**Background**

We want a remote-control toy robot for children of school age, sold through toy shops as a middle-priced product. It is an armoured space soldier that crosses the floor with a walking motion, raises the toy rifle in its hand, lights up and makes sounds. The child can also pose it by hand. Planned volume is 50,000 sets a year, each a robot and its remote.

**Goals**

- Glide at 0.12 m/s or more on smooth indoor floors, turn both ways, and walk with visibly striding legs.
- On command, raise the rifle from hanging to level within 1 s and hold it there.
- Head, elbows and free arm stay where the child sets them.
- At least ten commands, received from in front and from behind, anywhere in a living room.
- At least 30 minutes of continuous play per charge.

**Constraints**

- Standing height 400 to 500 mm; width at most 300 mm.
- Robot and remote together at most 2.1 kg.
- On-board supply 6 V nominal, recharged in the robot from our 9 V adapter, whose barrel plug is 5.5 x 2.1 mm. The remote runs on household cells.
- It stands without tipping on a surface tilted 8 degrees, facing up or down the slope.
- A child may push with 30 N at a fist or foot, against the end of that limb's travel, or twist the head with 1 N m. Nothing may break.
- A child may also force the rifle arm while it is powered or at rest, without harm to whatever moves it.
- EN IEC 62115 applies. Battery compartments open only with a tool, and their screws must not come loose from the covers.

---

**A walk that cannot fall over**

The walk decides everything else, so I start there. A robot of about 1.6 kg weighs 16 N. If it really stepped, one hip would hold that weight at half the boot spacing, 52 mm: 16 × 0.052 = 0.83 N m, with more actuators to shift the balance. That is a servo robot, not a middle-priced toy. I keep both boots on the floor and put driven wheels in the soles. Equal drive gives a glide, opposite drive a turn, and alternate pulses push one boot ahead of the other.

The legs then only follow. Each swings 7.5 degrees either way on a hip 178 mm above its ankle, so a boot moves 178 × sin 7.5° = 23 mm from the middle. A boot fixed rigidly to its leg would tilt too. With 91 mm between front rollers and rear wheels, one end would lift 91 × sin 7.5° = 12 mm and the drive would lose the floor. So a second link inside each leg, parallel to it, keeps the sole level. A bent 4 mm spring-steel crank between the thighs sends one leg back as the other goes forward. The knees stay rigid.

For tipping, I estimate the centre of mass 200 mm up. At 8 degrees it shifts 200 × tan 8° = 28 mm, and must still lie between rollers and wheels. Four steel plates in each toe, about 19 g apiece, bring it forward and low.

**Push at the wheels**

I could drive the wheels from the trunk, but shafts would have to cross hip and ankle. A motor in each boot needs only two wires down the leg and puts its weight where I want it. A 130-size motor gives about 0.9 mN m at 8,000 rpm. Four 12-to-36 stages make 81 to 1. At 65 per cent efficiency the axle gets 0.9 × 81 × 0.65 = 47 mN m, which I rate at 45. On 30 mm wheels that is 0.045 / 0.015 = 3 N per boot. Rolling drag at a tenth of the weight would be 1.6 N, so even one boot can make the stride. Speed is 8,000 / 81 = 99 rpm, or 0.15 m/s.

The soles clear the floor by 2 mm. That hides the wheels and suits smooth floors; deep carpet will stop it.

**An arm that a child will force**

Suppose the right arm with its rifle weighs 190 g, centred 70 mm from the shoulder. Held level it needs 0.19 × 9.81 × 0.07 = 0.13 N m. A plain spur train would leave the holding to friction or current. A single-start worm of 6 mm pitch diameter and module 0.5 has a lead angle of only 4.8 degrees and holds by itself. Worm and two spur stages give 24 × 3 × 4 = 288 to 1. A 260-size motor at 2 mN m and 35 per cent efficiency gives 0.20 N m at 145 degrees a second.

A worm cannot be driven backwards, so a forced arm would strip teeth. The last gear therefore drives the 5 mm hexagon shaft through a sprung tooth clutch, which I estimate slips at 0.4 N m when greased. Two limit switches mark the ends of the lift.

The other shoulder, the elbows and the neck need no motors. Squeezed rubber rings hold the pose and moulded stops end the travel.

**Stops and seats**

- Shoulder: 30 N at the fist, 145 mm out, is 4.35 N m. The hub's lug meets its stop at about 17.3 mm, so 251 N. With the arm pushed in, the contact is 6.4 × 1.5 mm: 26 MPa, against about 40 MPa yield for ABS.
- Elbow: 30 N at 84 mm is 2.5 N m, or 221 N at 11.4 mm. Four lugs share it, 55 N each on 1.8 × 2.4 mm: 13 MPa.
- Neck: turned to its stop, the lug bears 13.9 mm from the axis. 1 N m is then 72 N on 3.4 × 2 mm: 11 MPa.
- Hip: the leg's slot stops on the link's rod, 23.1 mm from the hip. 30 × 178 / 23.1 = 231 N. If one half of the leg bears alone, nearly all of that can land on one rib under a 4 mm rod. A 1 mm rib would see up to 231 / 4 = 58 MPa, above yield, so the ribs that carry the rods are 2 mm thick: 231 / 8 = 29 MPa. 30 N sideways at a foot, which the brief does not ask for, puts 30 × 218 / 46 = 142 N on a hip seat, or 18 MPa.

**Shells, gears and metal**

At 50,000 a year nearly every plastic piece is injection moulded. The limbs, trunk and head are ABS half shells with walls of 2 to 2.2 mm, drafted away from the seam, with many of the ribs behind faces that show kept to 1 mm. The screws that close their seams go in from the back or the inner side. Silver and gold parts are painted; the lenses are polycarbonate.

Most gears are acetal. Motor pinions, worm and clutch plate are PA6, so that unlike plastics meet where speed or sliding is greatest. Wheels are acetal with TPE tyres, held by a 0.7 mm ridge when the robot skids round a turn. Axles and hip rods are headed from wire, toe plates stamped, and the shoulder shaft cut from hexagon bar.

**Six volts, and the current behind them**

Five AA NiMH cells give 6 V and 700 mAh. With both boots at 0.25 A, the lift at 0.45 A and lamps and sound on top, I count on 1.2 A: 0.7 / 1.2 = 35 minutes. With all motors starting together the robot draws 3.4 A, too much for a small slide switch, so the switch works a MOSFET instead. Each motor has its own resettable fuse against a stall. The charger is limited to 54 mA, which the cells bear indefinitely, and the drives are dead while the adapter is in.

Infrared needs a line of sight, so two receivers stand in the translucent crest, one looking forward and one back. The remote has eleven keys on one silicone pad, and two AA cells.

Pairs of 26 AWG run down the legs, held in forks clear of the shin screws. The rifle lamp's thin pair has a bow of slack in the forearm, because straightening the elbow draws on it. Leads between the chest halves are long enough to plug with the shells open.

**Putting it together**

Gearboxes come first, greased and closed. Each drive goes into its sole, the leg closes round the ankle pin, then the boot closes. The legs stand side by side with the crank between them while the pelvis closes on the four hip rods. Arms, head, gearbox, board and pelvis are laid into the chest back, the plugs go in, and six screws close the chest. The cannon, battery and door follow. For service, the same six screws open the trunk once the cannon is off.

**Check against the brief**

- Height: met, 450 mm in a range of 400 to 500. Width: met, about 260 mm over the shoulder armour, where 300 is allowed.
- Mass: met, 1.84 kg with the remote, under the 2.1 kg limit.
- Glide: met on paper, 0.15 m/s against 0.12. Turning and the stride: to be tested; the walk is timed, without feedback.
- Rifle to level: met on paper with the elbow slightly bent, 90 / 145 = 0.62 s of the 1 s allowed. With a straight elbow the limit switch alone can stop the arm about 4 degrees short. The controller must therefore let the motor run on for 0.05 s after the switch closes; 145 × 0.05 = 7 degrees would bring the arm to its stop at level. That time must be tried on full and weak cells, because a longer push would lift the clutch out of its teeth and let the arm sink. The worm holds the shoulder; a bent elbow depends on its rings.
- Held poses: to be tested; they depend on ring squeeze and grease.
- Commands: met, eleven for the ten asked. Reception across a room: to be tested.
- Play time: 35 minutes by calculation; to be tested on aged cells.
- 6 V supply, adapter and household cells: met. Five cells of 1.2 V make 6 V, the charge socket takes the 5.5 x 2.1 mm plug, and the remote holds two AA cells.
- 8 degree tilt: to be tested, also with the rifle raised.
- 30 N and 1 N m: to be tested. The contacts worked out above stay below yield, at the hip even if one leg half bears the load alone.
- Forced rifle arm: to be tested. A dry clutch would hold more, so its dry slip torque must be worked out against the strength of the gear teeth before release.
- EN IEC 62115: both doors have captive screws; the rest is to be tested.
- Middle price: not costed. Ninety-seven tapping screws and many moulds weigh on it, so the costing has to come before the moulds are ordered.

Some weak spots stay open. Charging takes at least 700 / 54 = 13 hours, more with losses; the buyer has yet to say whether that will do. With the elbow straight I estimate 4.3 mm between muzzle and shin, of which play can take 3.4; the 0.9 mm left needs checking on the first mouldings. And the 2 mm hip ribs may leave sink marks in the painted pelvis, so a moulding simulation must show whether they do before that mould is cut.

design.py (build123d, millimetres) builds the pieces and their assembly, and ends with product, the parts list, where each made piece names the folder of its shop programs. Its other words: bodies: what moves as one, the first standing still; joins: how the copies of a body hold; joints: a tree, each at 0 in the pose drawn; stops: copies that meet at the end of a range; loops: pins that close a linkage; couples: gears, screws, belts and cables; rolls: how it runs on the floor; cables: drawn only; order: each copy with the way it comes from, and how far; show: about six seconds of the product at work; along: threaded on before the wire is fixed; beside: lies by the product; bends: pressed aside as the other moves; yearly: how many are made in a year; spec: the ratings, loads, sizes and flows of such a product; drives: what moves each axis; tools: tool points with their payload. Part 1 of 4:

FILE: design.py
"""A remote-control toy robot with its remote. It looks along -y; its left arm lies at +x."""

import math
from bisect import bisect
from functools import cache
from itertools import accumulate

from build123d import *


# ---------------------------------------------------------------- mouldings and screws
WALL = 2.2
SKIN_DRAFT, END_DRAFT, RELIEF_DRAFT = 1.5, 0.8, 0.6  # every shell leans in from its seam
BOSS_D, PILOT_D, CLEAR_D = 5.4, 2.1, 2.9  # for 2.6 tapping screws
WELL_D, HEAD_ROOM, FLOOR, SPIGOT = 8.4, 5.4, 1.8, 1.0
RIB, LEAD_IN = 1.0, 0.3  # the edge of a rib behind a face that shows, and the chamfer of a bore that is pressed on
# The screws of both battery doors stay in them, as EN IEC 62115 asks: a clip rides on the waist, and the thread runs in a brass insert
CAPTIVE_D, CAPTIVE_LONG, WAIST_D, WAIST_LONG, INSERT_D, INSERT_LONG, INSERT_BOSS = 2.5, 10, 1.9, 6.3, 3.5, 4, 7.6
INSERT_DEEP, INSERT_BOSS_LONG, DOOR_CLIP_THICK = WAIST_LONG - FLOOR, 10.6, 0.5

# ---------------------------------------------------------------- axes and pose
SHOULDER_Z, ARM_X, UPPER_ARM, FOREARM = 335, 102, 61, 54
HIP_Y, HIP_Z, LEG_X, LEG = 6, 218, 52, 178
WAIST_Z, NECK_Z, CANNON_X, CANNON_Z = 259, 366.5, 54, 398
SHOULDER_RANGE, ELBOW_RANGE, NECK_RANGE, HIP_RANGE = (-90, 40), 60, 30, 7.5
LINK = (22, -7)  # the link's pins lie behind and below those of the leg
ROCKER_DROP, ROCKER_THROW, ROCKER_TURN = 33, {"right": 7, "left": -11.1}, -23.2  # the crank in the lugs under the pelvis
HAND = {"right": -1, "left": 1}
STRIDE = {hand: math.degrees(math.atan2(-throw * math.sin(math.radians(ROCKER_TURN)), ROCKER_DROP - throw * math.cos(math.radians(ROCKER_TURN)))) for hand, throw in ROCKER_THROW.items()}
ANKLE_Z = HIP_Z - LEG * math.cos(math.radians(STRIDE["right"]))
ARM_BACK = {"right": 28, "left": 28}
ELBOW_BENT = {"right": 46, "left": 54}
FRONT = Rot(90, 0, 0)  # halves that part front from back: u = x, v = z, w = -y
SIDE = Plane.YZ.location  # halves that part left from right: u = y, v = z, w = x

# ---------------------------------------------------------------- forms
# A half shell is drawn on its parting plane (u, v) and rises along w, the pull of its mould.
# Its form takes an inset t: 0 is the outside, the wall's thickness is the room, less than 0 is a raised relief.


def tan(degrees):
    return math.tan(math.radians(degrees))


def polar(r, degrees, centre=(0, 0)):
    return centre[0] + r * math.cos(math.radians(degrees)), centre[1] + r * math.sin(math.radians(degrees))


def flipped(points):
    return [(-p[0], *p[1:]) for p in points]


def both(points):
    """A symmetric outline from its right half."""
    return [*points, *flipped([p for p in reversed(points) if p[0]])]


def moved(points, du, dv):
    return [(p[0] + du, p[1] + dv, *p[2:]) for p in points]


def rect(u0, u1, v0, v1, r=0):
    return [(u0, v0, r), (u1, v0, r), (u1, v1, r), (u0, v1, r)]


def strip(line, width, r=0):
    """The outline of a band along a polyline."""
    at = [Vector(*p[:2]) for p in line]
    ways = [(b - a).normalized() for a, b in zip(at, at[1:])]
    outs = [Vector(-(a + b).Y, (a + b).X) * (width / 2 / (1 + a.dot(b))) for a, b in zip([ways[0], *ways], [*ways, ways[-1]])]
    return [(p.X, p.Y, r) for p in [*(p + o for p, o in zip(at, outs)), *(p - o for p, o in zip(at[::-1], outs[::-1]))]]


def outline(points, w=0.0, t=0.0):
    """A closed wire at height w through corners (u, v) or (u, v, radius), inset by t; radii shrink to fit."""
    at = [Vector(p[0], p[1], w) for p in points]
    hand = math.copysign(1, sum(a.cross(b).Z for a, b in zip(at, at[1:] + at[:1])))
    ways = [(b - a).normalized() for a, b in zip(at, at[1:] + at[:1])]
    halves = [math.acos(min(a.dot(b), 1)) / 2 for a, b in zip(ways[-1:] + ways, ways)]
    needs = [p[2] * math.tan(half) if p[2:] else 0 for p, half in zip(points, halves)]
    crowded = [(need + needs[k - 1]) / (at[k] - at[k - 1]).length for k, need in enumerate(needs)]
    corners = []
    for k, (p, half) in enumerate(zip(points, halves)):
        a, b, worst = ways[k - 1], ways[k], max(crowded[k], crowded[(k + 1) % len(at)])
        tip = at[k] + Vector(-(a + b).Y, (a + b).X) * (hand * t / (1 + a.dot(b)))
        if not needs[k]:
            corners.append([tip])
            continue
        r = max(p[2] * (0.94 / worst if worst > 1 + 1e-6 else 1) - t * hand * math.copysign(1, a.cross(b).Z), 0.2)
        corners.append([tip - a * r * math.tan(half), tip + (b - a).normalized() * r * (1 / math.cos(half) - 1), tip + b * r * math.tan(half)])
    edges = []
    for c, d in zip(corners, corners[1:] + corners[:1]):
        if len(c) > 1:
            edges.append(Edge.make_three_point_arc(*c))
        if (d[0] - c[-1]).length > 1e-5:
            edges.append(Edge.make_line(c[-1], d[0]))
    return Wire(edges)


def prism(points, w1, t=0.0, w0=0.0, draft=1.0, bevel=0.0, at=0.0):
    """An outline drawn up from w0 to w1, true to size at height at, with draft and a bevelled top edge."""
    levels = [(w0, 0), (w1 - bevel, 0), (w1, bevel)] if bevel else [(w0, 0), (w1, 0)]
    wires = [outline(points, w, t + more + (w - at) * tan(draft)) for w, more in levels]
    return Solid.make_loft(wires, ruled=True) if draft or bevel else Solid.extrude(Face(wires[0]), (0, 0, w1 - w0))


def pad(points, high, t=0.0, bevel=0.0, draft=1.0):
    """A block on the parting plane, as a form."""
    return prism(points, high - t, t, draft=draft, bevel=max(bevel - 0.6 * t, 0))


def cutter(points, w0=0.0, grow=0.0):
    """A window or trim that opens outward from w0, as the cavity forms it."""
    return prism(points, 95, -grow, w0, -RELIEF_DRAFT, at=w0)


def gap(points, high, grow=0.0):
    """A notch in the rim, as the core forms it."""
    return prism(points, high + grow, -grow, -1)


def raised(form, high, outlines, top, low=0.0):
    """Reliefs that stand on a form; their outlines hold at the height top."""
    return within(form(-high), [prism(points, top + 6, 0, low, RELIEF_DRAFT, at=top) for points in outlines])


def sunk(form, deep, outlines, low=0.0):
    """Grooves and recesses in a form; their outlines hold at the height low."""
    return outside(form(deep), [cutter(points, low - 1) for points in outlines])


def disc(at, d):
    return rect(at[0] - d / 2, at[0] + d / 2, at[1] - d / 2, at[1] + d / 2, d / 2)


def across(points, t=0.0, u0=-60, u1=60):
    """An outline in (v, w), drawn along u."""
    return Plane.YZ * prism(points, u1, t, u0, 0)


def box(u0, u1, v0, v1, w0, w1):
    return Solid.make_box(u1 - u0, v1 - v0, w1 - w0, Plane((u0, v0, w0)))


def turned(profile, at=(0, 0)):
    """A profile of (radius, w) turned about the pull."""
    points = [(0, 0, profile[0][1]), *((r, 0, w) for r, w in profile if r), (0, 0, profile[-1][1])]
    return Pos(*at) * Solid.revolve(Face(Wire.make_polygon(points)), 360, Axis.Z)


def post(at, d, w0, w1, draft=0.0):
    """A round boss or hole, d across at w0, that widens upward by its draft."""
    return turned([(d / 2, w0), (d / 2 + (w1 - w0) * tan(draft), w1)], at)


def lying(profile, at=(0, 0), heading=90, t=0.0, whole=False, cone=1):
    """The upper half of a turned form whose axis lies in the parting plane; profile: (along the axis, radius, corner radius)."""
    (a0, r0, *_), (a1, r1, *_) = profile[0], profile[-1]
    face = Face(outline([(a0 - r0 * tan(cone), -t), *profile, (a1 + r1 * tan(cone), -t)], 0, t))
    return Pos(*at) * Rot(0, 0, heading) * Solid.revolve(face, 360 if whole else 180, Axis.X)


def notch(at, d, length, heading=90, grow=0.0):
    """A round hole on the parting line, half in each shell."""
    return Pos(*at) * Rot(0, 0, heading) * Solid.make_cylinder(d / 2 + grow, length + 2 * grow, Plane((-length / 2 - grow, 0, 0), x_dir=(0, 0, -1), z_dir=(1, 0, 0)))


def union(*solids):
    whole = (solids[0].fuse(*solids[1:]) if solids[1:] else solids[0]).solids()
    return Compound(whole) if whole[1:] else whole[0]


def within(form, tools):
    """What of the tools lies inside a form."""
    return list(form.intersect(union(*tools)).solids())


def outside(form, tools):
    """What of the tools lies outside a form."""
    return list(union(*tools).cut(form).solids())


def rib(points, w0=0.0):
    """A rib that hangs from the wall down to w0."""
    return prism(points, 95, 0, w0, -0.55, at=w0)


def hung(form, tools):
    """Bosses and ribs, ended in the wall; form is the middle of that wall."""
    return within(form.fuse(box(-200, 200, -300, 500, -40, 0)), tools)


def section(v, u0, u1, high, n, slope, shear):
    """Half a superellipse on u0 to u1; n: 2 an ellipse, 5 nearly square. Its sides lean in by slope."""
    u, half = (u0 + u1) / 2, (u1 - u0) / 2
    lean, turns = min(slope * high, 0.6 * half), [k * math.pi / 200 for k in range(201)]
    rise = [math.sin(a) ** (2 / n) if 0 < k < 200 else 0 for k, a in enumerate(turns)]
    fine = [(u + (half - lean * r) * math.copysign(abs(math.cos(a)) ** (2 / n), math.cos(a)), v + shear * high * r, high * r) for a, r in zip(turns, rise)]
    run = [0, *accumulate(math.hypot((b[0] - a[0]) / half, (b[2] - a[2]) / high) for a, b in zip(fine, fine[1:]))]
    spots = [(bisect(run, s := run[-1] * k / 14) - 1, s) for k in range(1, 14)]
    points = [fine[0], *(tuple(p + (q - p) * (s - run[i]) / (run[i + 1] - run[i]) for p, q in zip(fine[i], fine[i + 1])) for i, s in spots), fine[-1]]
    ways = [Vector(-lean, way * shear * high, way * high) * (run[-1] / 14) for way in (1, -1)]
    return Edge.make_spline(points, ways, parameters=list(range(15)), scale=False)


def closing(row, depth, how):
    """Rows that close an end over depth, as a "dome" or as a barrel about "u" or "w"."""
    v, u0, u1, high, n = row
    u, out = (u0 + u1) / 2, []
    for f in (0.12, 0.2, 0.3, 0.4, 0.5, 0.6, 0.7, 0.8, 0.87, 0.93, 0.97, 0.99, 1):
        wide, tall = {"dome": (f, f), "u": (1, f), "w": (f, 1 - (1 - f) ** 4 * 1.1)}[how]
        out.append((v + depth * (1 - math.sqrt(1 - f * f)), u + (u0 - u) * wide, u + (u1 - u) * wide, high * tall, n))
    return out


def even(rows, count):
    """Rows at even steps, on curves that pass through the given ones without overshoot."""
    steps = [math.hypot(b[0] - a[0], max(abs(q - p) for p, q in zip(a[1:4], b[1:4]))) for a, b in zip(rows, rows[1:])]
    rates = [[(q - p) / h for p, q in zip(a, b)] for a, b, h in zip(rows, rows[1:], steps)]
    slopes = [rates[0], *([2 * p * q / (p + q) if p * q > 0 else 0 for p, q in zip(a, b)] for a, b in zip(rates, rates[1:])), rates[-1]]
    out = []
    for i in range(count):
        s, k = i * sum(steps) / (count - 1), 0
        while k < len(steps) - 1 and s > steps[k]:
            s, k = s - steps[k], k + 1
        f, h = s / steps[k], steps[k]
        out.append([(1 + 2 * f) * (1 - f) ** 2 * a + f * (1 - f) ** 2 * h * p + f * f * (3 - 2 * f) * b + f * f * (f - 1) * h * q for a, b, p, q in zip(rows[k], rows[k + 1], slopes[k], slopes[k + 1])])
    return out


@cache
def hull(rows, t=0.0, start="flat", end="flat", count=16):
    """A sculpted form through rows (v, u0, u1, height, n). An end is "flat", "open" or (depth, how) as for closing."""
    near = [(rows[max(k - 1, 0)], rows[min(k + 1, len(rows) - 1)]) for k in range(len(rows))]
    rows = [(r[0], *(r[i] + t * way * math.hypot(1, (b[i] - a[i]) / (b[0] - a[0])) for i, way in ((1, 1), (2, -1), (3, -1))), r[4]) for r, (a, b) in zip(rows, near)]
    for way, how in ((1, start), (-1, end)):
        first, *rest = rows[::way]
        first = (first[0] + way * (-abs(t) if how == "open" else t), *first[1:])
        rows = ((closing(first, way * (how[0] - t), how[1]) if isinstance(how, tuple) else [first]) + rest)[::way]
    rows = even(rows, count)
    near = [(rows[max(k - 1, 0)], rows[min(k + 1, count - 1)]) for k in range(count)]
    steep = [min(math.hypot(1, max(abs(b[1] - a[1]), abs(b[2] - a[2])) / (b[0] - a[0])), 4) for a, b in near]
    skin = Shell.make_loft([Wire([section(*r, tan(SKIN_DRAFT) * s, tan(END_DRAFT) * (1 - 2 * k / (count - 1)))]) for k, (r, s) in enumerate(zip(rows, steep))]).face()
    rims, arches = [[e for e in skin.edges() if ((e @ 0.5).Z < 1e-3) == low] for low in (True, False)]
    chords = [Edge.make_line(e @ 0, e @ 1) for e in arches]
    solid = Solid(Shell([skin, Face(Wire([*rims, *chords])), *(Face(Wire([e, c])) for e, c in zip(arches, chords))]))
    return solid.fix()


def rows_of(table, column):
    """The rows of a symmetric half from a table of (v, half width, heights..., n)."""
    return tuple((r[0], -r[1], r[1], r[column], r[-1]) for r in table)


def depth_at(form, at):
    """How high a form stands over a point of its parting plane."""
    return max(p.Z for p, _ in form.find_intersection_points(Axis((*at[:2], -1), (0, 0, 1))))


# ---------------------------------------------------------------- screwed joints
# A screw site is (u, v, seat): a boss on one half meets the floor of a well on the other, seat above the parting on the boss's side.


def seat_of(site):
    return site[2] if site[2:] else 0


def bosses(sites, d=BOSS_D):
    return [post(s[:2], d, seat_of(s), 95, 0.55) for s in sites]


def pilots(sites, form, d=PILOT_D):
    return [turned([(d / 2 + 0.4, seat_of(s) - 0.1), (d / 2, seat_of(s) + 0.4), (d / 2 - deep * tan(0.55), seat_of(s) + deep)], s[:2])
            for s in sites for deep in [min(depth_at(form, s) - seat_of(s) - 2, 9 * d)]]


def wells(sites):
    return [post(s[:2], WELL_D, -seat_of(s) - SPIGOT, 95, 0.55) for s in sites]


def well_bores(sites):
    """The room for head and driver, the screw's clearance hole and the socket that centres the boss."""
    head, hole, socket = HEAD_ROOM / 2, CLEAR_D / 2, BOSS_D / 2 + 0.12
    return [Pos(0, 0, -seat_of(s)) * turned([(socket + 0.3, -SPIGOT - 0.1), (socket, -SPIGOT + 0.3), (socket, 0), (hole, 0), (hole, FLOOR), (head, FLOOR), (head + 130 * tan(0.55), 130)], s[:2]) for s in sites]


def insert_bore(at, w):
    """Under a door's screw, from the face at w: the recess that shuts its clip in, and the seat of the insert."""
    seat, step, r = w - INSERT_DEEP, w - DOOR_CLIP_THICK - 0.15, INSERT_D / 2
    return turned([(r, seat - INSERT_LONG - 0.7), (r, seat), (r + 0.05, seat + LEAD_IN), (r + 0.1, step), (2.45, step), (2.5, w + 1)], at)


def press_bore(d, w0, w1):
    """A bore with its lead-in at w0."""
    return turned([(d / 2 + LEAD_IN + 0.1, w0 - 0.1), (d / 2, w0 + LEAD_IN), (d / 2, w1)])


def screwed(place, sites, side):
    """The places of the screws, which go in from the half on that side."""
    return [place * Pos(s[0], s[1], side * (FLOOR - seat_of(s))) * Rot(0 if side > 0 else 180, 0, 0) for s in sites]


def other_half(part):
    return part.mirror(Plane.XY)


def capsule(a, b, width):
    """The outline of a slot with round ends about a and b."""
    a, b = Vector(*a), Vector(*b)
    more = (b - a).normalized() * width / 2
    return strip([tuple(a - more), tuple(b + more)], width, width / 2)


def arc_points(centre, ru, rv, start, stop, steps):
    return [(centre[0] + ru * math.cos(a), centre[1] + rv * math.sin(a)) for k in range(steps + 1) for a in [math.radians(start + (stop - start) * k / steps)]]


def hexagon(flats):
    return [polar(flats / math.sqrt(3), 60 * k) for k in range(6)]


def keyed(flats, key):
    """A hexagon whose corner on +x is cut back to key, so that it fits one way only."""
    (corner, _), *rest = hexagon(flats)
    return [(key, -(corner - key) * tan(60)), (key, (corner - key) * tan(60)), *rest]


def spur(teeth, module, w0, w1, shift=0.0, backlash=0.1):
    """An involute gear of 20 degrees, with a tooth on +x."""
    pitch, involute = teeth * module / 2, lambda a: math.tan(a) - a
    base, root, tip = pitch * math.cos(math.radians(20)), pitch + (shift - 1.25) * module, pitch + (shift + 1) * module
    half = (module * (math.pi / 2 + 2 * shift * tan(20)) - backlash / 2) / (2 * pitch) + involute(math.radians(20))
    foot = max(base, root)
    flank = [(r, math.degrees(half - involute(math.acos(base / r)))) for r in (foot, (foot + tip) / 2, tip)]
    edges = []
    for k in range(teeth):
        at = lambda r, a: (*polar(r, a + 360 * k / teeth), w0)
        edges += [Edge.make_three_point_arc(*(at(r, way * a) for r, a in flank)) for way in (-1, 1)]
        edges += [Edge.make_line(at(tip, -flank[2][1]), at(tip, flank[2][1])), Edge.make_line(at(root, flank[0][1]), at(root, 360 / teeth - flank[0][1]))]
        if foot > root:
            edges += [Edge.make_line(at(root, way * flank[0][1]), at(foot, way * flank[0][1])) for way in (-1, 1)]
    return Solid.extrude(Face(Wire(edges)), (0, 0, w1 - w0))


def meshed(at, turn, teeth, other_at, other_teeth):
    """How a gear stands to mesh with one that is turned by turn."""
    line = math.degrees(math.atan2(other_at[1] - at[1], other_at[0] - at[0]))
    return line + 180 + 180 / other_teeth - (turn - line) * teeth / other_teeth


# ---------------------------------------------------------------- where the links stand
PELVIS_AT = Pos(0, HIP_Y, 0) * FRONT
CANNON_AT = Pos(CANNON_X, 0, 0) * SIDE
REMOTE_HIGH = 192
REMOTE_AT = Pos(-140.5, 120, REMOTE_HIGH / 2) * Rot(0, 0, -28) * FRONT


def arm_at(hand):
    return Pos(HAND[hand] * ARM_X, 0, SHOULDER_Z) * SIDE * Rot(0, 0, ARM_BACK[hand])


def armour_at(hand):
    """u is up, v is outward along the shoulder's axis."""
    return Pos(0, 0, SHOULDER_Z) * Rot(ARM_BACK[hand], 0, 0) * Plane((0, 0, 0), x_dir=(0, 0, 1), z_dir=(0, HAND[hand], 0)).location


def hub_at(hand):
    """z is outward along the shoulder's axis; the left hub stands a quarter turn on, so that both lugs point forward and down."""
    return arm_at(hand) * Pos(0, 0, -HAND[hand] * ARM_X) * Rot(0, 90 - 90 * HAND[hand], -45 - 45 * HAND[hand])


def forearm_at(hand):
    return arm_at(hand) * Pos(0, -UPPER_ARM) * Rot(0, 0, -ELBOW_BENT[hand])


def leg_at(hand):
    return Pos(HAND[hand] * LEG_X, HIP_Y, HIP_Z) * SIDE * Rot(0, 0, STRIDE[hand])


def boot_at(hand):
    swing = math.radians(STRIDE[hand])
    return Pos(HAND[hand] * LEG_X, HIP_Y + LEG * math.sin(swing), HIP_Z - LEG * math.cos(swing) - ANKLE_Z)


def outward(place, hand, at, w):
    """A place on the outer side of a limb, z pointing away from it."""
    return place * Pos(*at, HAND[hand] * w) * Rot(0, 90 - 90 * HAND[hand], 0)


def limb_rows(table, outer):
    """The rows of a half from a table of (v, front, rear, outer height, inner height, n)."""
    return tuple((*r[:3], r[3 if outer else 4], r[5]) for r in table)


def crossed(form, points, t, at=40):
    """What of a form lies inside an outline."""
    return union(*within(form, [prism(points, 95, t, -1, at=at)]))


def patch(form, points, outer, inner, low, play=0.15):
    """A lens or plate that follows a form between two insets."""
    return union(*outside(form(inner), within(form(outer), [prism(points, 95, play, low, RELIEF_DRAFT, at=low)])))


# ---------------------------------------------------------------- boots
SOLE_Z, BOOT_Z, SOLE_WALL, SOLE_FLOOR = 2, 18, 2, 1.6
BOOT = ((-59, -35, 35, 27, 2.5), (-17, -38, 38, 34.5, 3), (-4, -38.5, 38.5, 34, 3.8), (14, -38.5, 38.5, 31.5, 5), (40, -38, 38, 30.5, 5.5), (54, -37.5, 37.5, 30, 5.5), (62, -34.5, 34.5, 29, 5.5))
SOLE = both([(35.2, -60.3, 32), (39.6, -14, 150), (39, 63.5, 8)])
BOOT_SCREWS = [(side * u, v, 0) for side in (-1, 1) for u, v in ((29, -23), (19, 55))]
BOOT_MOUTH = rect(-24.2, 24.2, -14.5, 49, 7)
BOOT_PANEL = [(10.5, 20, 2), (37, 24.5, 2), (37, 18, 2), (17, 6.5, 2), (10.5, 13, 2)]  # (v, w) on each side
BOOT_RIVET = disc((-33, 6), 5.5)
BOOT_SLOTS = [capsule((v, low), (v + 1.5, high), 1.2) for v, low, high in ((17, 11, 18.4), (21, 12.6, 19.2), (25, 14.6, 20))]  # in the panel
HEEL, HEEL_PROUD, WELT_NOTCHES = [(39, -1), (44, 11), (70, 11), (70, -1)], 0.7, (-38, -10, 14, 38)
WHEEL_D, WHEEL_X, WHEEL_WIDE, AXLE_D = 30, 24.5, 7, 3
WHEEL_BORE, GEAR_SEAT_D, COLLAR_D, COLLAR_LONG = 5.8, 3.6, 4.4, 1.2  # the axle bottoms in the wheels; the gear passes their knurl and stops on a collar
ROLLER_D, ROLLER_X, ROLLER_WIDE, ROLLER_Y, ROLLER_PIN = 14, 10, 7, -49, 40  # the rollers turn on a fixed pin
RIM_D, RIM_RIDGE = 25, 0.7  # the ridge keeps the tyre on in a skid turn
WEIGHTS, WEIGHT_THICK, WEIGHT_Z, WEIGHT_HOLES = 4, 2.5, 8.6, [(-14, -31), (14, -31)]
WEIGHT = both([(9.4, -54, 2), (9.4, -40.5, 1.5), (23, -40.5, 2), (23, -25, 2)])
# The drive in each boot: four stages of 12 to 36 teeth, 81 to 1
MODULE, PINION, WHEEL_TEETH, SHIFT = 0.5, 12, 36, 0.25
SHAFT_BORE = 1.92
CENTRES = MODULE * (PINION + WHEEL_TEETH) / 2
AXLE = (42, WHEEL_D / 2)
GEAR_AT = [(AXLE[0] - k * CENTRES, AXLE[1]) for k in (3, 2, 1)]
MOTOR_AT = polar(CENTRES, 165, GEAR_AT[0])
MOTOR_FACE, GEAR_W, GEAR_STEP, GEAR_WIDE, GEAR_LONG = -6, -3.4, 3, 2.4, 5.8
AXLE_GEAR_W, PINION_W, PINION_LONG = GEAR_W + 3 * GEAR_STEP, GEAR_W - 0.7, 3.6
CASE_HIGH, CASE_WALL, BUSH_FLATS = 13, 1.5, 5.2
CASE = [(-24.5, 3.7, 3), (53.5, 3.7, 3), (53.5, 26.4, 9), (40, 26.4, 2), (40, 36, 4), (28, 41, 4), (6, 47.5, 4), (-6.5, 47.5, 5), (-6.5, 31.6, 2), (-18, 31.6, 3), (-24.5, 23, 4)]
CASE_SCREWS = [(-18.6, 19.5), (10.5, 31), (33.9, 29.5)]
CASE_EARS, EAR_Z, EAR_THICK, EAR_W = (-19.5, 20), 10, 2.4, 17.5
ANKLE, LINK_FOOT = (0, ANKLE_Z), (LINK[0], ANKLE_Z + LINK[1])
CAN = rect(-7.5, 7.5, -10, 10, 5)  # the can of a 130-size motor
FINGERS, FINGER_GRIP = [((2.5, 5), 45), ((-2.5, 5), 135), ((-2.5, -5), 225), ((0, -5), 270)], 3  # the lid centres the can's nose at three corners and one end


def boot_form(t):
    return hull(BOOT, t, (30, "dome"), "flat", 22)


def boot_windows(grow=0.0):
    """The mouth for the leg, and the seam down the middle."""
    return [cutter(BOOT_MOUTH, 18, grow), cutter(rect(-60, 0.02, -80, 80), -1, grow)]


@cache
def boot_half():
    sites = [s for s in BOOT_SCREWS if s[0] > 0]
    strap = [(-2, -25), (26, -23, 14), (35.5, -12, 14), (41, 3), (41, 13), (34, -4, 14), (25, -15.5, 14), (-2, -17.2)]
    toe = [(7.5, -63), (7.5, -46), (24, -39, 14), (33, -27), (42, -27), (42, -63)]
    with BuildPart() as boot:
        add(boot_form(0))
        add(raised(boot_form, 1.0, [strap, rect(-2, 12, -42, -26.4, 1.5)], 32))
        add(raised(boot_form, 0.6, [toe], 20))
        add(sunk(boot_form, -0.4, [rect(-3, 10, v, v + 1.2) for v in (-39.5, -36.2, -32.9, -29.6)], 22), mode=Mode.SUBTRACT)  # ribs of the instep plate
        add(within(boot_form(-0.8), [across(BOOT_PANEL, 0, 25, 45)]) + within(boot_form(-1.4), [across(BOOT_RIVET, 0, 25, 45)]))
        add(outside(boot_form(-0.25), [across(slot, 0, 25, 45) for slot in BOOT_SLOTS]), mode=Mode.SUBTRACT)
        add(within(boot_form(-HEEL_PROUD), [across(HEEL)]))
        add(boot_form(WALL), mode=Mode.SUBTRACT)
        add(boot_windows(), mode=Mode.SUBTRACT)
        add(hung(boot_form(WALL / 2), bosses(sites)))
        add(pilots(sites, boot_form(0)), mode=Mode.SUBTRACT)
    return boot.part


def make_boot_left_half():
    return boot_half()


def make_boot_right_half():
    return boot_half().mirror(Plane.YZ)


def down(z):
    """A height over the floor as the sole's w."""
    return BOOT_Z - z


def sole_form(t):
    return prism(SOLE, down(SOLE_Z) - t * SOLE_FLOOR / SOLE_WALL, t, draft=1.5)


def sole_windows():
    wheel, roller = rect(WHEEL_X - 0.9, WHEEL_X + WHEEL_WIDE + 0.9, AXLE[0] - 11.5, AXLE[0] + 11.5, 1), rect(ROLLER_X - 0.5, ROLLER_X + ROLLER_WIDE + 0.5, ROLLER_Y - 6.7, ROLLER_Y + 6.7, 1)
    return [prism(p, down(SOLE_Z) + 1, 0, down(SOLE_Z + SOLE_FLOOR) - 0.05, 0) for points in (wheel, roller) for p in (points, flipped(points))]


def sole_half():
    ears = [(side * EAR_W, v, down(EAR_Z)) for side in (-1, 1) for v in CASE_EARS]
    weights = [(*at, down(WEIGHT_Z)) for at in WEIGHT_HOLES]
    with BuildPart() as sole:
        add(prism(SOLE, down(10), -0.6, draft=1.5))  # the welt
        add([cutter(rect(side * 25, side * 45, v - 1.2, v + 1.2), -1) for side in (-1, 1) for v in WELT_NOTCHES], mode=Mode.SUBTRACT)
        add(sole_form(0))
        add(sole_form(SOLE_WALL), mode=Mode.SUBTRACT)
        cradles = [rib(rect(u - 0.8, u + 0.8, ROLLER_Y - 4, ROLLER_Y + 4), down(WEIGHT_Z)) for side in (-1, 1) for u in (side * (ROLLER_X - 1.4), side * (ROLLER_X + ROLLER_WIDE + 1.4))]
        stop = rect(ROLLER_PIN / 2 + 0.4, ROLLER_PIN / 2 + 1.8, ROLLER_Y - 2, ROLLER_Y + 2)
        add(hung(sole_form(SOLE_WALL / 2), wells(BOOT_SCREWS) + bosses(ears + weights) + cradles + [rib(points, down(WEIGHT_Z)) for points in (stop, flipped(stop))]))
        seat, r = down(ROLLER_D / 2), AXLE_D / 2 + 0.08
        add(across([(ROLLER_Y - r - 0.1, seat - 3), (ROLLER_Y - r, seat + r, 1.4), (ROLLER_Y + r, seat + r, 1.4), (ROLLER_Y + r + 0.1, seat - 3)], 0, -ROLLER_PIN / 2, ROLLER_PIN / 2), mode=Mode.SUBTRACT)
        add(well_bores(BOOT_SCREWS) + sole_windows(), mode=Mode.SUBTRACT)
        add([post(s[:2], PILOT_D, s[2] - 0.1, down(SOLE_Z) - 0.95, -0.55) for s in ears] + [post(s[:2], PILOT_D, s[2] - 0.1, down(SOLE_Z) + 0.1, -0.55) for s in weights], mode=Mode.SUBTRACT)
    return sole.part


def make_sole():
    return other_half(sole_half())


def make_toe_weight():
    with BuildPart() as weight:
        extrude(Face(outline(WEIGHT)), WEIGHT_THICK, dir=(0, 0, 1))
        with Locations(*[(*at, WEIGHT_THICK) for at in WEIGHT_HOLES]):
            Hole(3 / 2)
    return weight.part


def case_form(motor_side, t):
    forms = [pad(CASE, CASE_HIGH, t)]
    if motor_side:
        end = 25.1 - MOTOR_FACE + CASE_WALL
        forms.append(prism(moved(CAN, *MOTOR_AT), end - t, t - CASE_WALL - 0.05, 0, 0.55, at=end))
    return union(*forms)


def case_gaps(grow=0.0):
    return [gap(rect(LINK[0] - 6.5, LINK[0] + 6.5, LINK_FOOT[1] + 2, LINK_FOOT[1] + 16), 2.3, grow)]


def motor_fingers():
    """Blades that stop the motor's face and grip its can, so that the pinion keeps its distance from the first gear."""
    tip = MOTOR_FACE - FINGER_GRIP
    blades = [Pos(*MOTOR_AT) * Pos(*at) * Rot(0, 0, a) * rib(rect(3, 6.8, -0.7, 0.7), tip) for at, a in FINGERS]
    can = Solid.make_loft([outline(moved(CAN, *MOTOR_AT), w, -play) for w, play in ((tip - 0.1, 0.6), (tip + 0.8, 0.05), (MOTOR_FACE + 0.1, 0.03))], ruled=True)
    return outside(can, blades)


def case_half(motor_side):
    """The motor's half carries the wells, the other the bosses."""
    form, way = lambda t: case_form(motor_side, t), -1 if motor_side else 1
    ends = [way * (GEAR_W + k * GEAR_STEP + (-0.15 if motor_side else GEAR_LONG + 0.15)) for k in range(4)]
    pin_end = lambda k: way * (GEAR_W + k * GEAR_STEP + GEAR_LONG / 2) + 6.1
    with BuildPart() as case:
        add(form(0))
        for u in CASE_EARS:
            add(prism(rect(u - 4.2, u + 4.2, EAR_Z, EAR_Z + EAR_THICK), EAR_W + 3.8, 0, CASE_HIGH - 1, RELIEF_DRAFT, at=EAR_W))
            add(cutter(rect(u - 1.4, u + 1.4, EAR_Z - 1, EAR_Z + 4), EAR_W - 1.5), mode=Mode.SUBTRACT)
        add(form(CASE_WALL), mode=Mode.SUBTRACT)
        inner = [post(at, 4.2, w, 95, 0.55) for at, w in zip(GEAR_AT, ends)] + [post(AXLE, 8.6, ends[3] - 1 if way > 0 else 10.5, 95, 0.55), post(ANKLE, 7.4, 8, 95, 0.55), post(LINK_FOOT, 7.4, 2.3, 95, 0.55)]
        if motor_side:
            inner += wells(CASE_SCREWS) + [rib(rect(-25, -19.2, 16.2, 22.8)), rib(rect(34, 41, 26.6, 32.6))]
        else:
            inner += bosses(CASE_SCREWS) + motor_fingers()
        add(hung(form(CASE_WALL / 2), inner))
        holes = [post(at, 2.05, ends[k] - 0.1, pin_end(k)) for k, at in enumerate(GEAR_AT)]
        holes += [prism(moved(hexagon(BUSH_FLATS + 0.12), *AXLE), 14, draft=0), post(ANKLE, 4.45, 0, 14, -0.55), post(LINK_FOOT, 4.22, 2.2, 10.2, -0.55)]
        if motor_side:
            holes += well_bores(CASE_SCREWS) + [prism(moved(rect(-5.3, 5.3, -8.3, 8.3, 3), *MOTOR_AT), 40, 0, 28, 0)]
        else:
            holes += pilots(CASE_SCREWS, form(0))
        add(holes + case_gaps(), mode=Mode.SUBTRACT)
    return case.part


def make_drive_case():
    return other_half(case_half(True))


def make_drive_lid():
    return case_half(False)


def make_motor_pinion():
    with BuildPart() as pinion:
        add(spur(PINION, MODULE, 0, PINION_LONG, SHIFT))
        add(press_bore(SHAFT_BORE, 0, 5), mode=Mode.SUBTRACT)  # pressed on the knurl of the 2 mm shaft until the ram meets its end
    return pinion.part


def make_step_gear():
    with BuildPart() as gear:
        add(spur(WHEEL_TEETH, MODULE, 0, GEAR_WIDE, -SHIFT))
        add(spur(PINION, MODULE, GEAR_WIDE, GEAR_LONG, SHIFT))
        add(post((0, 0), 2.15, -1, 7), mode=Mode.SUBTRACT)
    return gear.part


def make_axle_gear():
    with BuildPart() as gear:
        add(spur(WHEEL_TEETH, MODULE, 0, GEAR_WIDE, -SHIFT))
        add(post((0, 0), 6.4, GEAR_WIDE, GEAR_LONG - 1))
        add(press_bore(GEAR_SEAT_D - 0.06, 0, 7), mode=Mode.SUBTRACT)  # pressed on the knurl
    return gear.part


def make_axle_bush():
    """It carries the axle, keyed in the case by its hexagon and shut in by the wheel; z is the distance from the boot's middle."""
    end = WHEEL_X - 0.15
    with BuildPart() as bush:
        add(other_half(prism(hexagon(BUSH_FLATS), 2.3 - CASE_HIGH, 0, -CASE_HIGH - 0.5, 0, 0.25)))
        add(turned([(3.6, CASE_HIGH), (3.3, end)]))
        add(post((0, 0), AXLE_D + 0.2, CASE_HIGH - 2.4, end + 1, 0.6), mode=Mode.SUBTRACT)
    return bush.part


def steel_pin(d, long):
    with BuildPart() as pin:
        Cylinder(d / 2, long)
        chamfer(pin.edges().filter_by(GeomType.CIRCLE), d / 10)
    return pin.part


def axle_profile():
    """(radius, w): two chamfered ends, the collar and the gear's seat."""
    r, seat, end, top = AXLE_D / 2, GEAR_SEAT_D / 2, WHEEL_X + WHEEL_BORE, AXLE_GEAR_W + GEAR_LONG - 1.2
    collar = [(r, AXLE_GEAR_W - COLLAR_LONG), (COLLAR_D / 2, AXLE_GEAR_W - COLLAR_LONG), (COLLAR_D / 2, AXLE_GEAR_W), (seat, AXLE_GEAR_W)]
    return [(r - LEAD_IN, -end), (r, LEAD_IN - end), *collar, (seat, top - 0.5), (r, top), (r, end - LEAD_IN), (r - LEAD_IN, end)]


def make_drive_axle():
    with BuildPart() as axle:
        add(turned(axle_profile()))
    return axle.part


def spoked(rim, web, bore):
    """A rim of (radius, w) and a hub, on a web."""
    r, wide = rim[0][0], rim[-1][1]
    with BuildPart() as wheel:
        add(turned(rim))
        add(post((0, 0), 2 * r - 3.2, web, wide + 1, 1.5), mode=Mode.SUBTRACT)
        add(post((0, 0), 6.6, 0, wide, -1.5))
        add(bore, mode=Mode.SUBTRACT)
    return wheel.part


def ridged(r):
    """The wheel's rim, and the bore of its tyre."""
    middle = WHEEL_WIDE / 2
    return [(r - 0.04, 0), (r, middle - 1), (r + RIM_RIDGE, middle - 0.4), (r + RIM_RIDGE, middle + 0.4), (r, middle + 1), (r - 0.04, WHEEL_WIDE)]


def make_wheel():
    return spoked(ridged(RIM_D / 2), 2, press_bore(AXLE_D - 0.06, 0, WHEEL_BORE))  # pressed on the knurl


def make_roller():
    return spoked([(ROLLER_D / 2, 0), (ROLLER_D / 2 - 0.07, ROLLER_WIDE)], 1.8, post((0, 0), AXLE_D + 0.2, -1, ROLLER_WIDE + 1))


def make_tyre():
    with BuildPart() as tyre:
        with BuildSketch(Plane.XZ):
            Polygon(*ridged(RIM_D / 2 - 0.3)[::-1], (WHEEL_D / 2 - 0.6, 0), (WHEEL_D / 2, 0.8), (WHEEL_D / 2 - 0.06, WHEEL_WIDE - 0.8), (WHEEL_D / 2 - 0.6, WHEEL_WIDE), align=None)  # stretched on the rim
        revolve(axis=Axis.Z)
    return tyre.part


def make_drive_motor():
    """130 size; the shaft points along +z from the front face."""
    with BuildPart() as motor:
        add(prism(CAN, 0, 0, -25, 0))
        add(turned([(5, -27), (5, -20), (3, -20), (3, 1.6)]))
        add([box(-1, 1, v - 0.2, v + 0.2, -28, -24) for v in (-7, 7)])  # solder tags
        add(post((0, 0), 2.06, -22, 2), mode=Mode.SUBTRACT)
    return motor.part


def make_drive_rotor():
    return Part() + post((0, 0), 2, -21.9, PINION_W + PINION_LONG - MOTOR_FACE)


def gear_turns():
    """How the pinion, the three step gears and the axle gear stand."""
    turns = [0]
    for a, b in zip([MOTOR_AT, *GEAR_AT], [*GEAR_AT, AXLE]):
        turns.append(meshed(a, turns[-1], PINION, b, WHEEL_TEETH))
    return turns


# ---------------------------------------------------------------- legs
LEG_ROWS = ((-184, -12, 45, 22.5, 22.5, 5), (-164, -12, 45.5, 23, 23, 4.6), (-148, -11, 48, 26, 26, 3.5), (-125, -11, 48, 26, 26, 3.2), (-100, -13, 40, 24, 24, 3.2),
            (-82, -16, 36.5, 23, 23, 3.2), (-66, -18, 38, 24.5, 24, 3.4), (-46, -19, 41, 25.5, 25, 3.5), (-29, -20, 38.5, 22, 25, 3.5), (-14, -19, 33.5, 13.5, 25, 3.5),
            (0, -15, 30.5, 12.5, 24, 3.5), (10, -9, 24, 12, 22, 3.5))
KNEE, KNEE_D, KNEE_HIGH = (22, -81), 24, 26.5
LEG_SCREWS = [(-9, -35), (32, -40), (0, -112), (36, -138)]
SHIN_PEGS, PEG_D = (-94, -142), 5.6
SHIN_SCREW_V, SHIN_SCREW_W, SHIN_SEAT = -130, 5, (-11.1, -8.3)  # two screws from behind, past the link, through a flat of the leg's front
LINK_GUIDES = (-24, -66, -120)  # posts that keep the link from buckling
# Each leg has two rods of its own, one pressed in its outer half and one in its link; the pelvis carries both at both ends
ROD_D, ROD_LONG, ROD_X, ROD_KNURL, HIP_BOSS_W, CRANK_D = 4, 51, 45, 3, -2, 4
CRANK_SLOT, CRANK_COLLAR_W = 2.8, 18.5  # the run of the crank's end in the inner half, and the foot of the collar round it
LEAD_U, LEAD_W, LEAD_FORKS = 11, 16.5, (-121, -139)  # forks hold the motor's leads at the wall, clear of the shin screws
HIP_FACE = {True: 14.6, False: 28.4}  # thrust faces of the outer and the inner half
SHIN_BACK = 56  # the shin cover's sections stand on a plane this far behind the leg's pins
SHIN = ((-167, 36, 78, 3.6), (-152, 35.5, 76, 3.6), (-138, 35, 74.5, 3.6), (-118, 34.5, 75, 3.6), (-100, 34, 79.5, 3.4), (-83, 34, 84.5, 3.2), (-66, 34, 86.5, 3.2), (-48, 34, 86, 3.2))
SHIN_CHEEK = ((-167, 37, 44, 7), (-140, 37.5, 48, 7), (-120, 37, 46, 7), (-102, 30, 34, 7))
SHIN_SIDE = [(-163, 100), (-161, 15, 8), (-146, 4, 14), (-124, 6, 20), (-106, 24, 20), (-97, 40, 8), (-78, 48, 14), (-65, 60, 20), (-53, 80), (-52, 100)]  # (v, w)
SHIN_WALL = 2


def leg_hull(outer, t):
    return hull(limb_rows(LEG_ROWS, outer), t, "open", "flat", 26)


@cache
def leg_form(outer, t):
    return union(leg_hull(outer, t), pad(disc(KNEE, KNEE_D), KNEE_HIGH, t, 1.5))


def leg_notches(grow=0.0):
    slots = [gap(rect(u0, u1, SHIN_SCREW_V - d / 2, SHIN_SCREW_V + d / 2), SHIN_SCREW_W + d / 2, grow) for u0, u1, d in ((-14, -7, CLEAR_D + 0.1), (43, 52, HEAD_ROOM + 0.4))]
    return [notch((10, 9), 7, 5, grow=grow), *(notch((-12, v), PEG_D + 0.2, 8, 0, grow) for v in SHIN_PEGS), *slots]


def leg_windows(outer, grow=0.0):
    """The slot whose ends stop the stride at the link's rod."""
    radius, middle = math.hypot(*LINK), math.degrees(math.atan2(LINK[1], LINK[0]))
    ends = [polar(radius, middle + way * (HIP_RANGE - math.degrees(0.25 / radius))) for way in (-1, 1)]
    return [cutter(capsule(*ends, ROD_D + 0.5), 7 if outer else 16, grow)]


def crank_slot(hand, wall=0.0):
    """Where the crank's end runs in a leg."""
    v = ROCKER_THROW[hand] * math.cos(math.radians(ROCKER_TURN)) - ROCKER_DROP
    return capsule((0, v - CRANK_SLOT / 2), (0, v + CRANK_SLOT / 2), CRANK_D + 0.2 + 2 * wall)


@cache
def leg_half(outer):
    form, skin = lambda t: leg_form(outer, t), lambda t: leg_hull(outer, t)
    with BuildPart() as leg:
        add(form(0))
        add(sunk(skin, 0.6, [rect(26, 60, v, v + 1) for v in (-104, -120, -150)] + [strip([(-24, -44), (-13, -42.5), (-13, -30)], 1)]), mode=Mode.SUBTRACT)
        if outer:
            add(raised(skin, 1.0, [strip([(7, v - 4), (33, v + 3)], 4, 1) for v in (-37, -45, -53, -61)] + [disc((1, v), 4.4) for v in (-54, -64)], 26, 8))
        add([post((0, 0), 9, 8, HIP_FACE[outer], -1), prism(rect(SHIN_SEAT[0], -9, SHIN_SCREW_V - 4, SHIN_SCREW_V + 4), SHIN_SCREW_W + 4, draft=0.55)])
        add(form(WALL), mode=Mode.SUBTRACT)
        inner = [post((0, 0), 8, HIP_BOSS_W if outer else 17, 95, 0.55), post((0, -LEG), 8, CASE_HIGH + 0.3, 95, 0.55), *(post((LINK[0], v), 3.6, 1.8, 95, 0.55) for v in LINK_GUIDES)]
        inner.append(rib(rect(-12, SHIN_SEAT[1], SHIN_SCREW_V - 3.5, SHIN_SCREW_V + 3.5)))
        for v in LEAD_FORKS:
            inner += outside(gap(rect(LEAD_U - 1.6, LEAD_U + 1.6, v - 3, v + 3), LEAD_W + 1.7), [rib(rect(LEAD_U - 4.5, LEAD_U + 4.5, v - 0.6, v + 0.6), LEAD_W - 4)])
        add(hung(form(WALL / 2), inner + (bosses(LEG_SCREWS) if outer else wells(LEG_SCREWS))))
        if outer:
            holes = [press_bore(ROD_D - 0.06, HIP_BOSS_W, 3), post((0, 0), ROD_D + 0.08, 2.5, 30, 0.55)]
        else:
            holes = [turned([(ROD_D / 2 + 0.7, 16.9), (ROD_D / 2 + 0.18, 17.5), (ROD_D / 2 + 0.06, 30)])]
        holes.append(post((0, -LEG), 4.2, CASE_HIGH, 20.2, -0.55))
        holes += pilots(LEG_SCREWS, skin(0)) + [post(KNEE, 5.2, KNEE_HIGH - WALL - 0.1, 30)] if outer else well_bores(LEG_SCREWS)
        add(holes + leg_notches() + leg_windows(outer), mode=Mode.SUBTRACT)
    return leg.part


def leg_inner_half(hand):
    """With the crank's slot, in a collar that spreads its load."""
    with BuildPart() as leg:
        add(leg_half(False))
        add(hung(leg_form(False, WALL / 2), [rib(crank_slot(hand, 1.4), CRANK_COLLAR_W)]))
        add([cutter(crank_slot(hand), CRANK_COLLAR_W - 0.1), prism(crank_slot(hand), 27, 0, 24, -35, at=24)], mode=Mode.SUBTRACT)
    return leg.part


def make_left_leg_outer():
    return leg_half(True)


def make_left_leg_inner():
    return other_half(leg_inner_half("left"))


def make_right_leg_outer():
    return other_half(leg_half(True))


def make_right_leg_inner():
    return leg_inner_half("right")


def cap(d, peg):
    """A domed cap on a hollow peg."""
    with BuildPart() as part:
        with BuildSketch(Plane.XZ):
            with BuildLine():
                Polyline((d / 2, 0.9), (d / 2, 0), (peg / 2, 0), (peg / 2, -2.4), (peg / 2 - 0.3, -2.8), (peg / 2 - 1.3, -2.8), (peg / 2 - 1.4, 0.4), (0, 0.4), (0, 2.8))
                TangentArc((0, 2.8), (d / 2, 0.9), tangent=(1, 0))
            make_face()
        revolve(axis=Axis.Z)
    return part.part


def make_knee_cap():
    return cap(17, 5.1)


def shin_hull(t):
    return hull(rows_of(SHIN, 2), t, "open", "open", 14)


def shin_cheek(t):
    return hull(rows_of(SHIN_CHEEK, 2), t, "open", "flat", 8)


@cache
def shin_form(t):
    return union(shin_hull(t), shin_cheek(t))


def make_shin_cover():
    shield = both([(0, -90), (11, -79, 30), (18, -60, 40), (19, -44)])
    collar = both([(0, -106, 6), (17, -92, 30), (25, -66, 40), (25.5, -44)])
    leaf = [(15, -151, 2), (17, -131, 30), (26.5, -114), (27.5, -151, 2)]
    with BuildPart() as shin:
        add(shin_form(0))
        add(raised(shin_hull, 0.9, [collar, leaf, flipped(leaf)], 85, 30) + raised(shin_hull, 0.9, [rect(-45, 45, -170, -154)], 80, 20))
        add(raised(shin_hull, 1.7, [shield], 85, 40))
        vents = [strip([(side * 33.6, v), (side * 41, v + 2)], 1.6) for side in (-1, 1) for v in range(-146, -120, 5)]
        add(outside(shin_form(0.7), [cutter(p, 32) for p in vents]), mode=Mode.SUBTRACT)
        add(shin_form(SHIN_WALL), mode=Mode.SUBTRACT)
        add(across(SHIN_SIDE), mode=Mode.INTERSECT)
        pegs = [(0, v, SHIN_BACK + 7) for v in SHIN_PEGS]
        sites = [(side * SHIN_SCREW_W, SHIN_SCREW_V, SHIN_BACK - SHIN_SEAT[0]) for side in (-1, 1)]
        add(within(shin_hull(SHIN_WALL / 2), bosses(pegs, PEG_D - 0.1) + bosses(sites)))
        add(pilots(pegs, shin_hull(0), 2.8) + [post(s[:2], PILOT_D, s[2] - 0.1, s[2] + 5.9, -0.55) for s in sites], mode=Mode.SUBTRACT)
    return shin.part


def shin_at(hand):
    return leg_at(hand) * SIDE.inverse() * Pos(0, SHIN_BACK, 0) * FRONT


def make_leg_link():
    with BuildPart() as link:
        with BuildSketch(Plane.XY.offset(-1.5)):
            with Locations((0, -LEG / 2)):
                Rectangle(8, LEG)
            with Locations((0, 0), (0, -LEG)):
                Circle(4.8)
        extrude(amount=3)
        for v, d in ((0, ROD_D - 0.06), (-LEG, ROD_D + 0.2)):  # the upper eye is pressed on its rod's knurl, the lower turns on its pin
            eye = Pos(0, v) * press_bore(d, -1.5, 0.5)
            add([eye, other_half(eye)], mode=Mode.SUBTRACT)
    return link.part


def link_at(hand):
    return Pos(0, *LINK) * leg_at(hand)


def make_hip_rod():
    return steel_pin(ROD_D, ROD_LONG)


CRANK_BEND, CRANK_JOG, CRANK_JOURNAL, CRANK_END = 8, 50, 9.5, 34  # radius and angle of its bends, half lengths


def crank_slant(hand):
    """The straight between the two bends of a throw."""
    return (abs(ROCKER_THROW[hand]) - 2 * CRANK_BEND * (1 - math.cos(math.radians(CRANK_JOG)))) / math.sin(math.radians(CRANK_JOG))


def make_rocker_crank():
    ends, lead = {}, CRANK_BEND * tan(CRANK_JOG / 2)
    for hand, side in HAND.items():
        throw = ROCKER_THROW[hand]
        ends[hand] = [(side * (CRANK_JOURNAL + lead), 0, 0), (side * (CRANK_JOURNAL + lead + abs(throw) / tan(CRANK_JOG)), 0, throw), (side * CRANK_END, 0, throw)]
    with BuildPart() as crank:
        with BuildLine() as path:
            FilletPolyline(*ends["right"][::-1], *ends["left"], radius=CRANK_BEND)
        with BuildSketch(Plane(ends["right"][-1], z_dir=(1, 0, 0))):
            Circle(CRANK_D / 2)
        sweep(path=path.line)
        chamfer([edge for face in crank.faces().filter_by(GeomType.PLANE) for edge in face.edges()], CRANK_D / 10)
    return crank.part


CRANK_AT = Pos(0, HIP_Y, HIP_Z - ROCKER_DROP) * Rot(ROCKER_TURN, 0, 0)


# ---------------------------------------------------------------- pelvis
# Tables of symmetric halves: height, half width, depth to the front, depth to the back, fullness.
PELVIS = ((188, 78.5, 43, 46, 3.2), (215, 77.5, 46, 47, 3.2), (233, 69, 47, 43, 3), (247, 57, 47, 37, 2.9), (WAIST_Z - 0.3, 47, 47, 30, 2.8))
FRONT_ARCH = [(24.5, 180), (24.5, 203, 8), (34, 214, 12), (58, 212, 30), (90, 202), (90, 180)]
BACK_ARCH = [(24.5, 180), (24.5, 199, 5), (33, 208, 10), (62, 208), (90, 202), (90, 180)]
PELVIS_SCREWS = [(side * u, v, seat) for side in (-1, 1) for u, v, seat in ((38, 244, 20), (13, 225.5, 26))] + [(0, 203, 26)]  # the last shuts the crank's lugs
WAIST_U, WAIST_W = 24, 17  # the neck that the chest closes on
SWITCH_PANEL, SWITCH_PANEL_HIGH = rect(-27, 27, 231, 255.5, 3), 45
SWITCH_AT, SWITCH_HOLES, SWITCH_SEAT, JACK_AT = (-10, 245), 15, 37.4, (14, 243.2)  # a box spanner of 18 goes over the socket's nut
HIP_RIB, HIP_RIB_THICK, HIP_SEAT = 22, 2, LEG_X + HIP_FACE[True] + 0.5  # the ribs that carry the hip rods inside and outside of each leg; one may take a stop's whole load

HIP_RIB_TOP = HIP_Z + 14  # the inner ribs end below the switch's panel and the motors' leads
CRANK_Z, CRANK_LUG_U = HIP_Z - ROCKER_DROP, (6, CRANK_JOURNAL - 0.1)
CRANK_LUG = [(CRANK_Z - 7, -1), (CRANK_Z - 6.8, 6, 5), (CRANK_Z + 6, 17), (CRANK_Z + 6, -1)]  # (v, w)


def pelvis_hull(front, t):
    return hull(rows_of(PELVIS, 2 if front else 3), t, (14, "u"), "flat", 20)


@cache
def pelvis_form(front, t):
    forms = [pelvis_hull(front, t), prism(rect(-WAIST_U, WAIST_U, WAIST_Z - 6, WAIST_Z + 4.6 + 2 * t), WAIST_W - t, t, draft=END_DRAFT)]
    return union(*forms) if front else union(*forms, pad(SWITCH_PANEL, SWITCH_PANEL_HIGH, t))


def pelvis_arches(front, grow=0.0):
    arch = FRONT_ARCH if front else BACK_ARCH
    return [cutter(points, -1, grow) for points in (arch, flipped(arch))]


def pelvis_gaps(grow=0.0):
    """Room for the crank's upper throw."""
    return [gap(rect(-30, -CRANK_JOURNAL - 1.5, 184, 197), 7, grow)]


def hip_ribs(front):
    """Inside of the legs two ribs that a third ties together; outside of each a rib that shelves tie to the skirt. The back's reach down to the links' rods."""
    shelves = [HIP_Z + 3.8, HIP_Z + LINK[1] / 2] + [HIP_Z + LINK[1] - 2.8] * (not front)
    ribs = [rect(HIP_RIB - HIP_RIB_THICK / 2, HIP_RIB + HIP_RIB_THICK / 2, HIP_Z - (7 if front else 15), HIP_RIB_TOP), rect(HIP_SEAT, HIP_SEAT + HIP_RIB_THICK, shelves[-1] - RIB / 2, shelves[0] + RIB / 2)]
    ribs += [rect(HIP_SEAT + 0.6, 90, v - RIB / 2 + 0.02, v + RIB / 2 - 0.02) for v in shelves]
    return [rib(points) for points in (*ribs, *map(flipped, ribs), rect(-HIP_RIB, HIP_RIB, HIP_Z - RIB / 2, HIP_Z + RIB / 2))]


def crank_lugs():
    return within(across(CRANK_LUG), [prism(rect(side * CRANK_LUG_U[0], side * CRANK_LUG_U[1], CRANK_Z - 12, CRANK_Z + 4.5), 20, draft=RELIEF_DRAFT) for side in (-1, 1)])


def rod_seats(grow=0.0):
    """The seats of the hip rods and the crank."""
    return [*(notch((side * ROD_X, HIP_Z), ROD_D + 0.15, ROD_LONG + 1, 0, grow) for side in (-1, 1)), notch((0, CRANK_Z), CRANK_D + 0.2, 2 * CRANK_JOURNAL + 2, 0, grow)]


def pelvis_shell(front):
    """What both halves share: skirt with its ribs, waist flange, and the seats of hip rod and crank."""
    skin = lambda t: pelvis_hull(front, t)
    pleats = [strip([(u, v + 2), (85, v - 1)], 1.8) for u, v in ((32, 251), (35, 245), (39, 239), (43, 233), (47, 227), (52, 221))]
    with BuildPart() as shell:
        add([pelvis_form(front, 0), *crank_lugs()])
        add(prism(rect(-WAIST_U - 3.5, WAIST_U + 3.5, WAIST_Z + WALL + 0.2, WAIST_Z + 4.6), WAIST_W + 3.5, draft=END_DRAFT))
        add(sunk(skin, 0.9, pleats + [flipped(p) for p in pleats]), mode=Mode.SUBTRACT)
        if front:
            plate = both([(0, 196), (6, 222, 8), (14, 229, 10), (35, 229), (28, 238), (25, 250)])
            wings = both([(0, 214), (5.5, 233), (11, 236), (20, 234.5), (11.5, 242.5), (7.5, 239.5), (4, 243), (0, 240)])
            add(raised(skin, 0.8, [plate], 47, 25))
            add(raised(skin, 1.6, [wings, disc((-21, 245), 5), disc((21, 245), 5)], 48, 30))
        add(pelvis_form(front, WALL), mode=Mode.SUBTRACT)
        add(pelvis_arches(front), mode=Mode.SUBTRACT)
        add(hung(pelvis_form(front, WALL / 2), hip_ribs(front)))
        add(rod_seats() + pelvis_gaps(), mode=Mode.SUBTRACT)
    return shell.part


def make_pelvis_front():
    with BuildPart() as pelvis:
        add(pelvis_shell(True))
        add(hung(pelvis_form(True, WALL / 2), bosses(PELVIS_SCREWS)))
        add(pilots(PELVIS_SCREWS, pelvis_hull(True, 0)), mode=Mode.SUBTRACT)
    return pelvis.part


def pelvis_back_half():
    v, r = HIP_Z + LINK[1], ROD_D / 2 + 0.05
    end, mouth = LINK[0] + r, r + (LINK[0] + r + 1) * tan(0.55)
    tags = [(SWITCH_AT[0] + way * SWITCH_HOLES / 2, SWITCH_AT[1], SWITCH_SEAT) for way in (-1, 1)]
    slot = [(v - mouth, -1), (v + mouth, -1), (v + r, end, ROD_D / 2), (v - r, end, ROD_D / 2)]  # the leg's arc keeps the link's rod at its round end
    with BuildPart() as pelvis:
        add(pelvis_shell(False))
        add(hung(pelvis_form(False, WALL / 2), wells(PELVIS_SCREWS) + bosses(tags, 4.6)))
        add([across(slot, 0, side * ROD_X - ROD_LONG / 2, side * ROD_X + ROD_LONG / 2) for side in (-1, 1)], mode=Mode.SUBTRACT)
        add(well_bores(PELVIS_SCREWS) + [post(s[:2], 1.75, SWITCH_SEAT - 0.1, SWITCH_PANEL_HIGH - 0.95, -0.55) for s in tags], mode=Mode.SUBTRACT)
        low = SWITCH_PANEL_HIGH - WALL - 0.1
        add([prism(moved(rect(-3.4, 3.4, -1.9, 1.9), *SWITCH_AT), 50, 0, low, 0), post(JACK_AT, 8.2, low, 50)], mode=Mode.SUBTRACT)
    return pelvis.part


def make_pelvis_back():
    return other_half(pelvis_back_half())


# ---------------------------------------------------------------- chest
RIB_CAGE = 3  # it lies this far below the breast plate
CHEST = ((WAIST_Z - RIB_CAGE, 50, 47, 38, 2.8), (266, 55, 51, 39.5, 2.8), (278, 59.5, 55, 40, 2.8), (291, 62.5, 59, 40, 2.8), (306, 65, 64, 40, 2.8), (323, 66, 67, 40, 2.9), (365, 66, 63, 38, 3))
BREAST = both([(14, 261.5), (21, 267), (22, 284, 14), (38, 302, 24), (75, 308), (75, 380)])
SHOULDER_BLADES = both([(20, 303), (75, 308), (75, 380)])
EPAULET = [(-62, 350), (-61, 372, 3), (-38, 372, 3), (-27, 360), (-27, 350)]
COLLAR_R, NECK_R, NECK_RING = 23.5, 16.5, 1.5
BACKPACK, BACKPACK_HIGH = rect(-33, 33, 262, 360.5, 4), 45
BACK_BLOCK, BACK_BLOCK_HIGH = rect(46, 61.5, 319, 349, 3), 39.5
ROLL, ROLL_HIGH, ROLL_GROOVES = rect(-30, 30, 350, 364.2), 43, range(-20, 21, 10)  # the ribbed roll behind the neck
BELLY, BELLY_D, BELLY_HIGH = (0, 274), 13, 56.5
CHEST_WINDOW = [(-55, 346, 17), (-52, 318, 12), (-40, 312, 8), (-34, 300, 7), (-20, 303, 10), (-18, 346, 17)]
CHEST_BARS = [((20, 292), (20, 322), 5.5), ((30, 305), (30, 323), 4), ((38, 311), (38, 323), 3.2)]
CHEST_SCREWS = [(side * u, v, seat) for side in (-1, 1) for u, v, seat in ((39.5, 354, 24), (51, 298, 20), (39, 271, 18))]
HUB_X, HUB_R, HUB_LUG, LUG_THICK, BULKHEAD_X = 47.1, 14, 21, 2.4, {True: 50, False: 47.4}  # bulkheads of the front and the back
BULKHEAD, HUB_PLAY = {True: RIB, False: 1.8}, 0.1  # the thick one, which takes the stops' load, stands behind the step of the back's block
HUB_STEP, HUB_RING_R, HUB_RING, HUB_END = 63.2, 12.5, 2, 66.5  # the hub's neck, which turns in the chest's side
SPEAKER_AT, SPEAKER_D, SPEAKER_W, SPEAKER_THICK, SPEAKER_SCREWS = (28, 308), 36, 43, 6, 23
CLAMP_W = SPEAKER_W - SPEAKER_THICK - 2.4  # a rubber foot of 3 is squeezed between clamp and speaker
PACK_V, PACK_THICK, BAY_FLOOR = 311.3, 14.6, 31.2  # five AA cells side by side
BAY = [(-26.3, PACK_V - 37, 2), (15.5, PACK_V - 37, 3), (15.5, 269, 1), (26.3, 269, 2), (26.3, PACK_V + 37, 2), (-26.3, PACK_V + 37, 2)]  # with a chute for the lead
DOOR, DOOR_HIGH, DOOR_SCREWS = rect(-30.5, 30.5, 263, 359, 4), 7, [(0, 268.5), (0, 354)]
DOOR_LIPS = [(8, 22, 1), (-22, -8, 1), (-22, -8, -1)]  # (u, u, end of the bay); they locate the door
CANNON_SCREWS, CANNON_PEG, CHEST_TOP = (327, 341), 9, CHEST[-1][0]  # the peg in the shoulder's seam takes a pull on the muzzle
GEARBOX_X, GEARBOX_EAR_U, GEARBOX_EARS = -9, 1, [(-26.5, 296), (20.5, 274)]  # ears at (w, v)
BOARD_AT, BOARD, BOARD_Y, BOARD_HOLES = (27.5, 314), rect(-18.5, 18.5, -36, 33, 2), 22, [(u, v) for u in (-14.5, 14.5) for v in (-29, 29)]
LEAD_HOLE = (21, 272.5)  # it passes the socket of the pack's plug
PAD, PAD_WINDOW, PAD_THICK = rect(-20, 20, -25, 25, 3), rect(-4, 4, -13.5, 13.5, 1), 6  # squeezed to 4.2 between door and pack
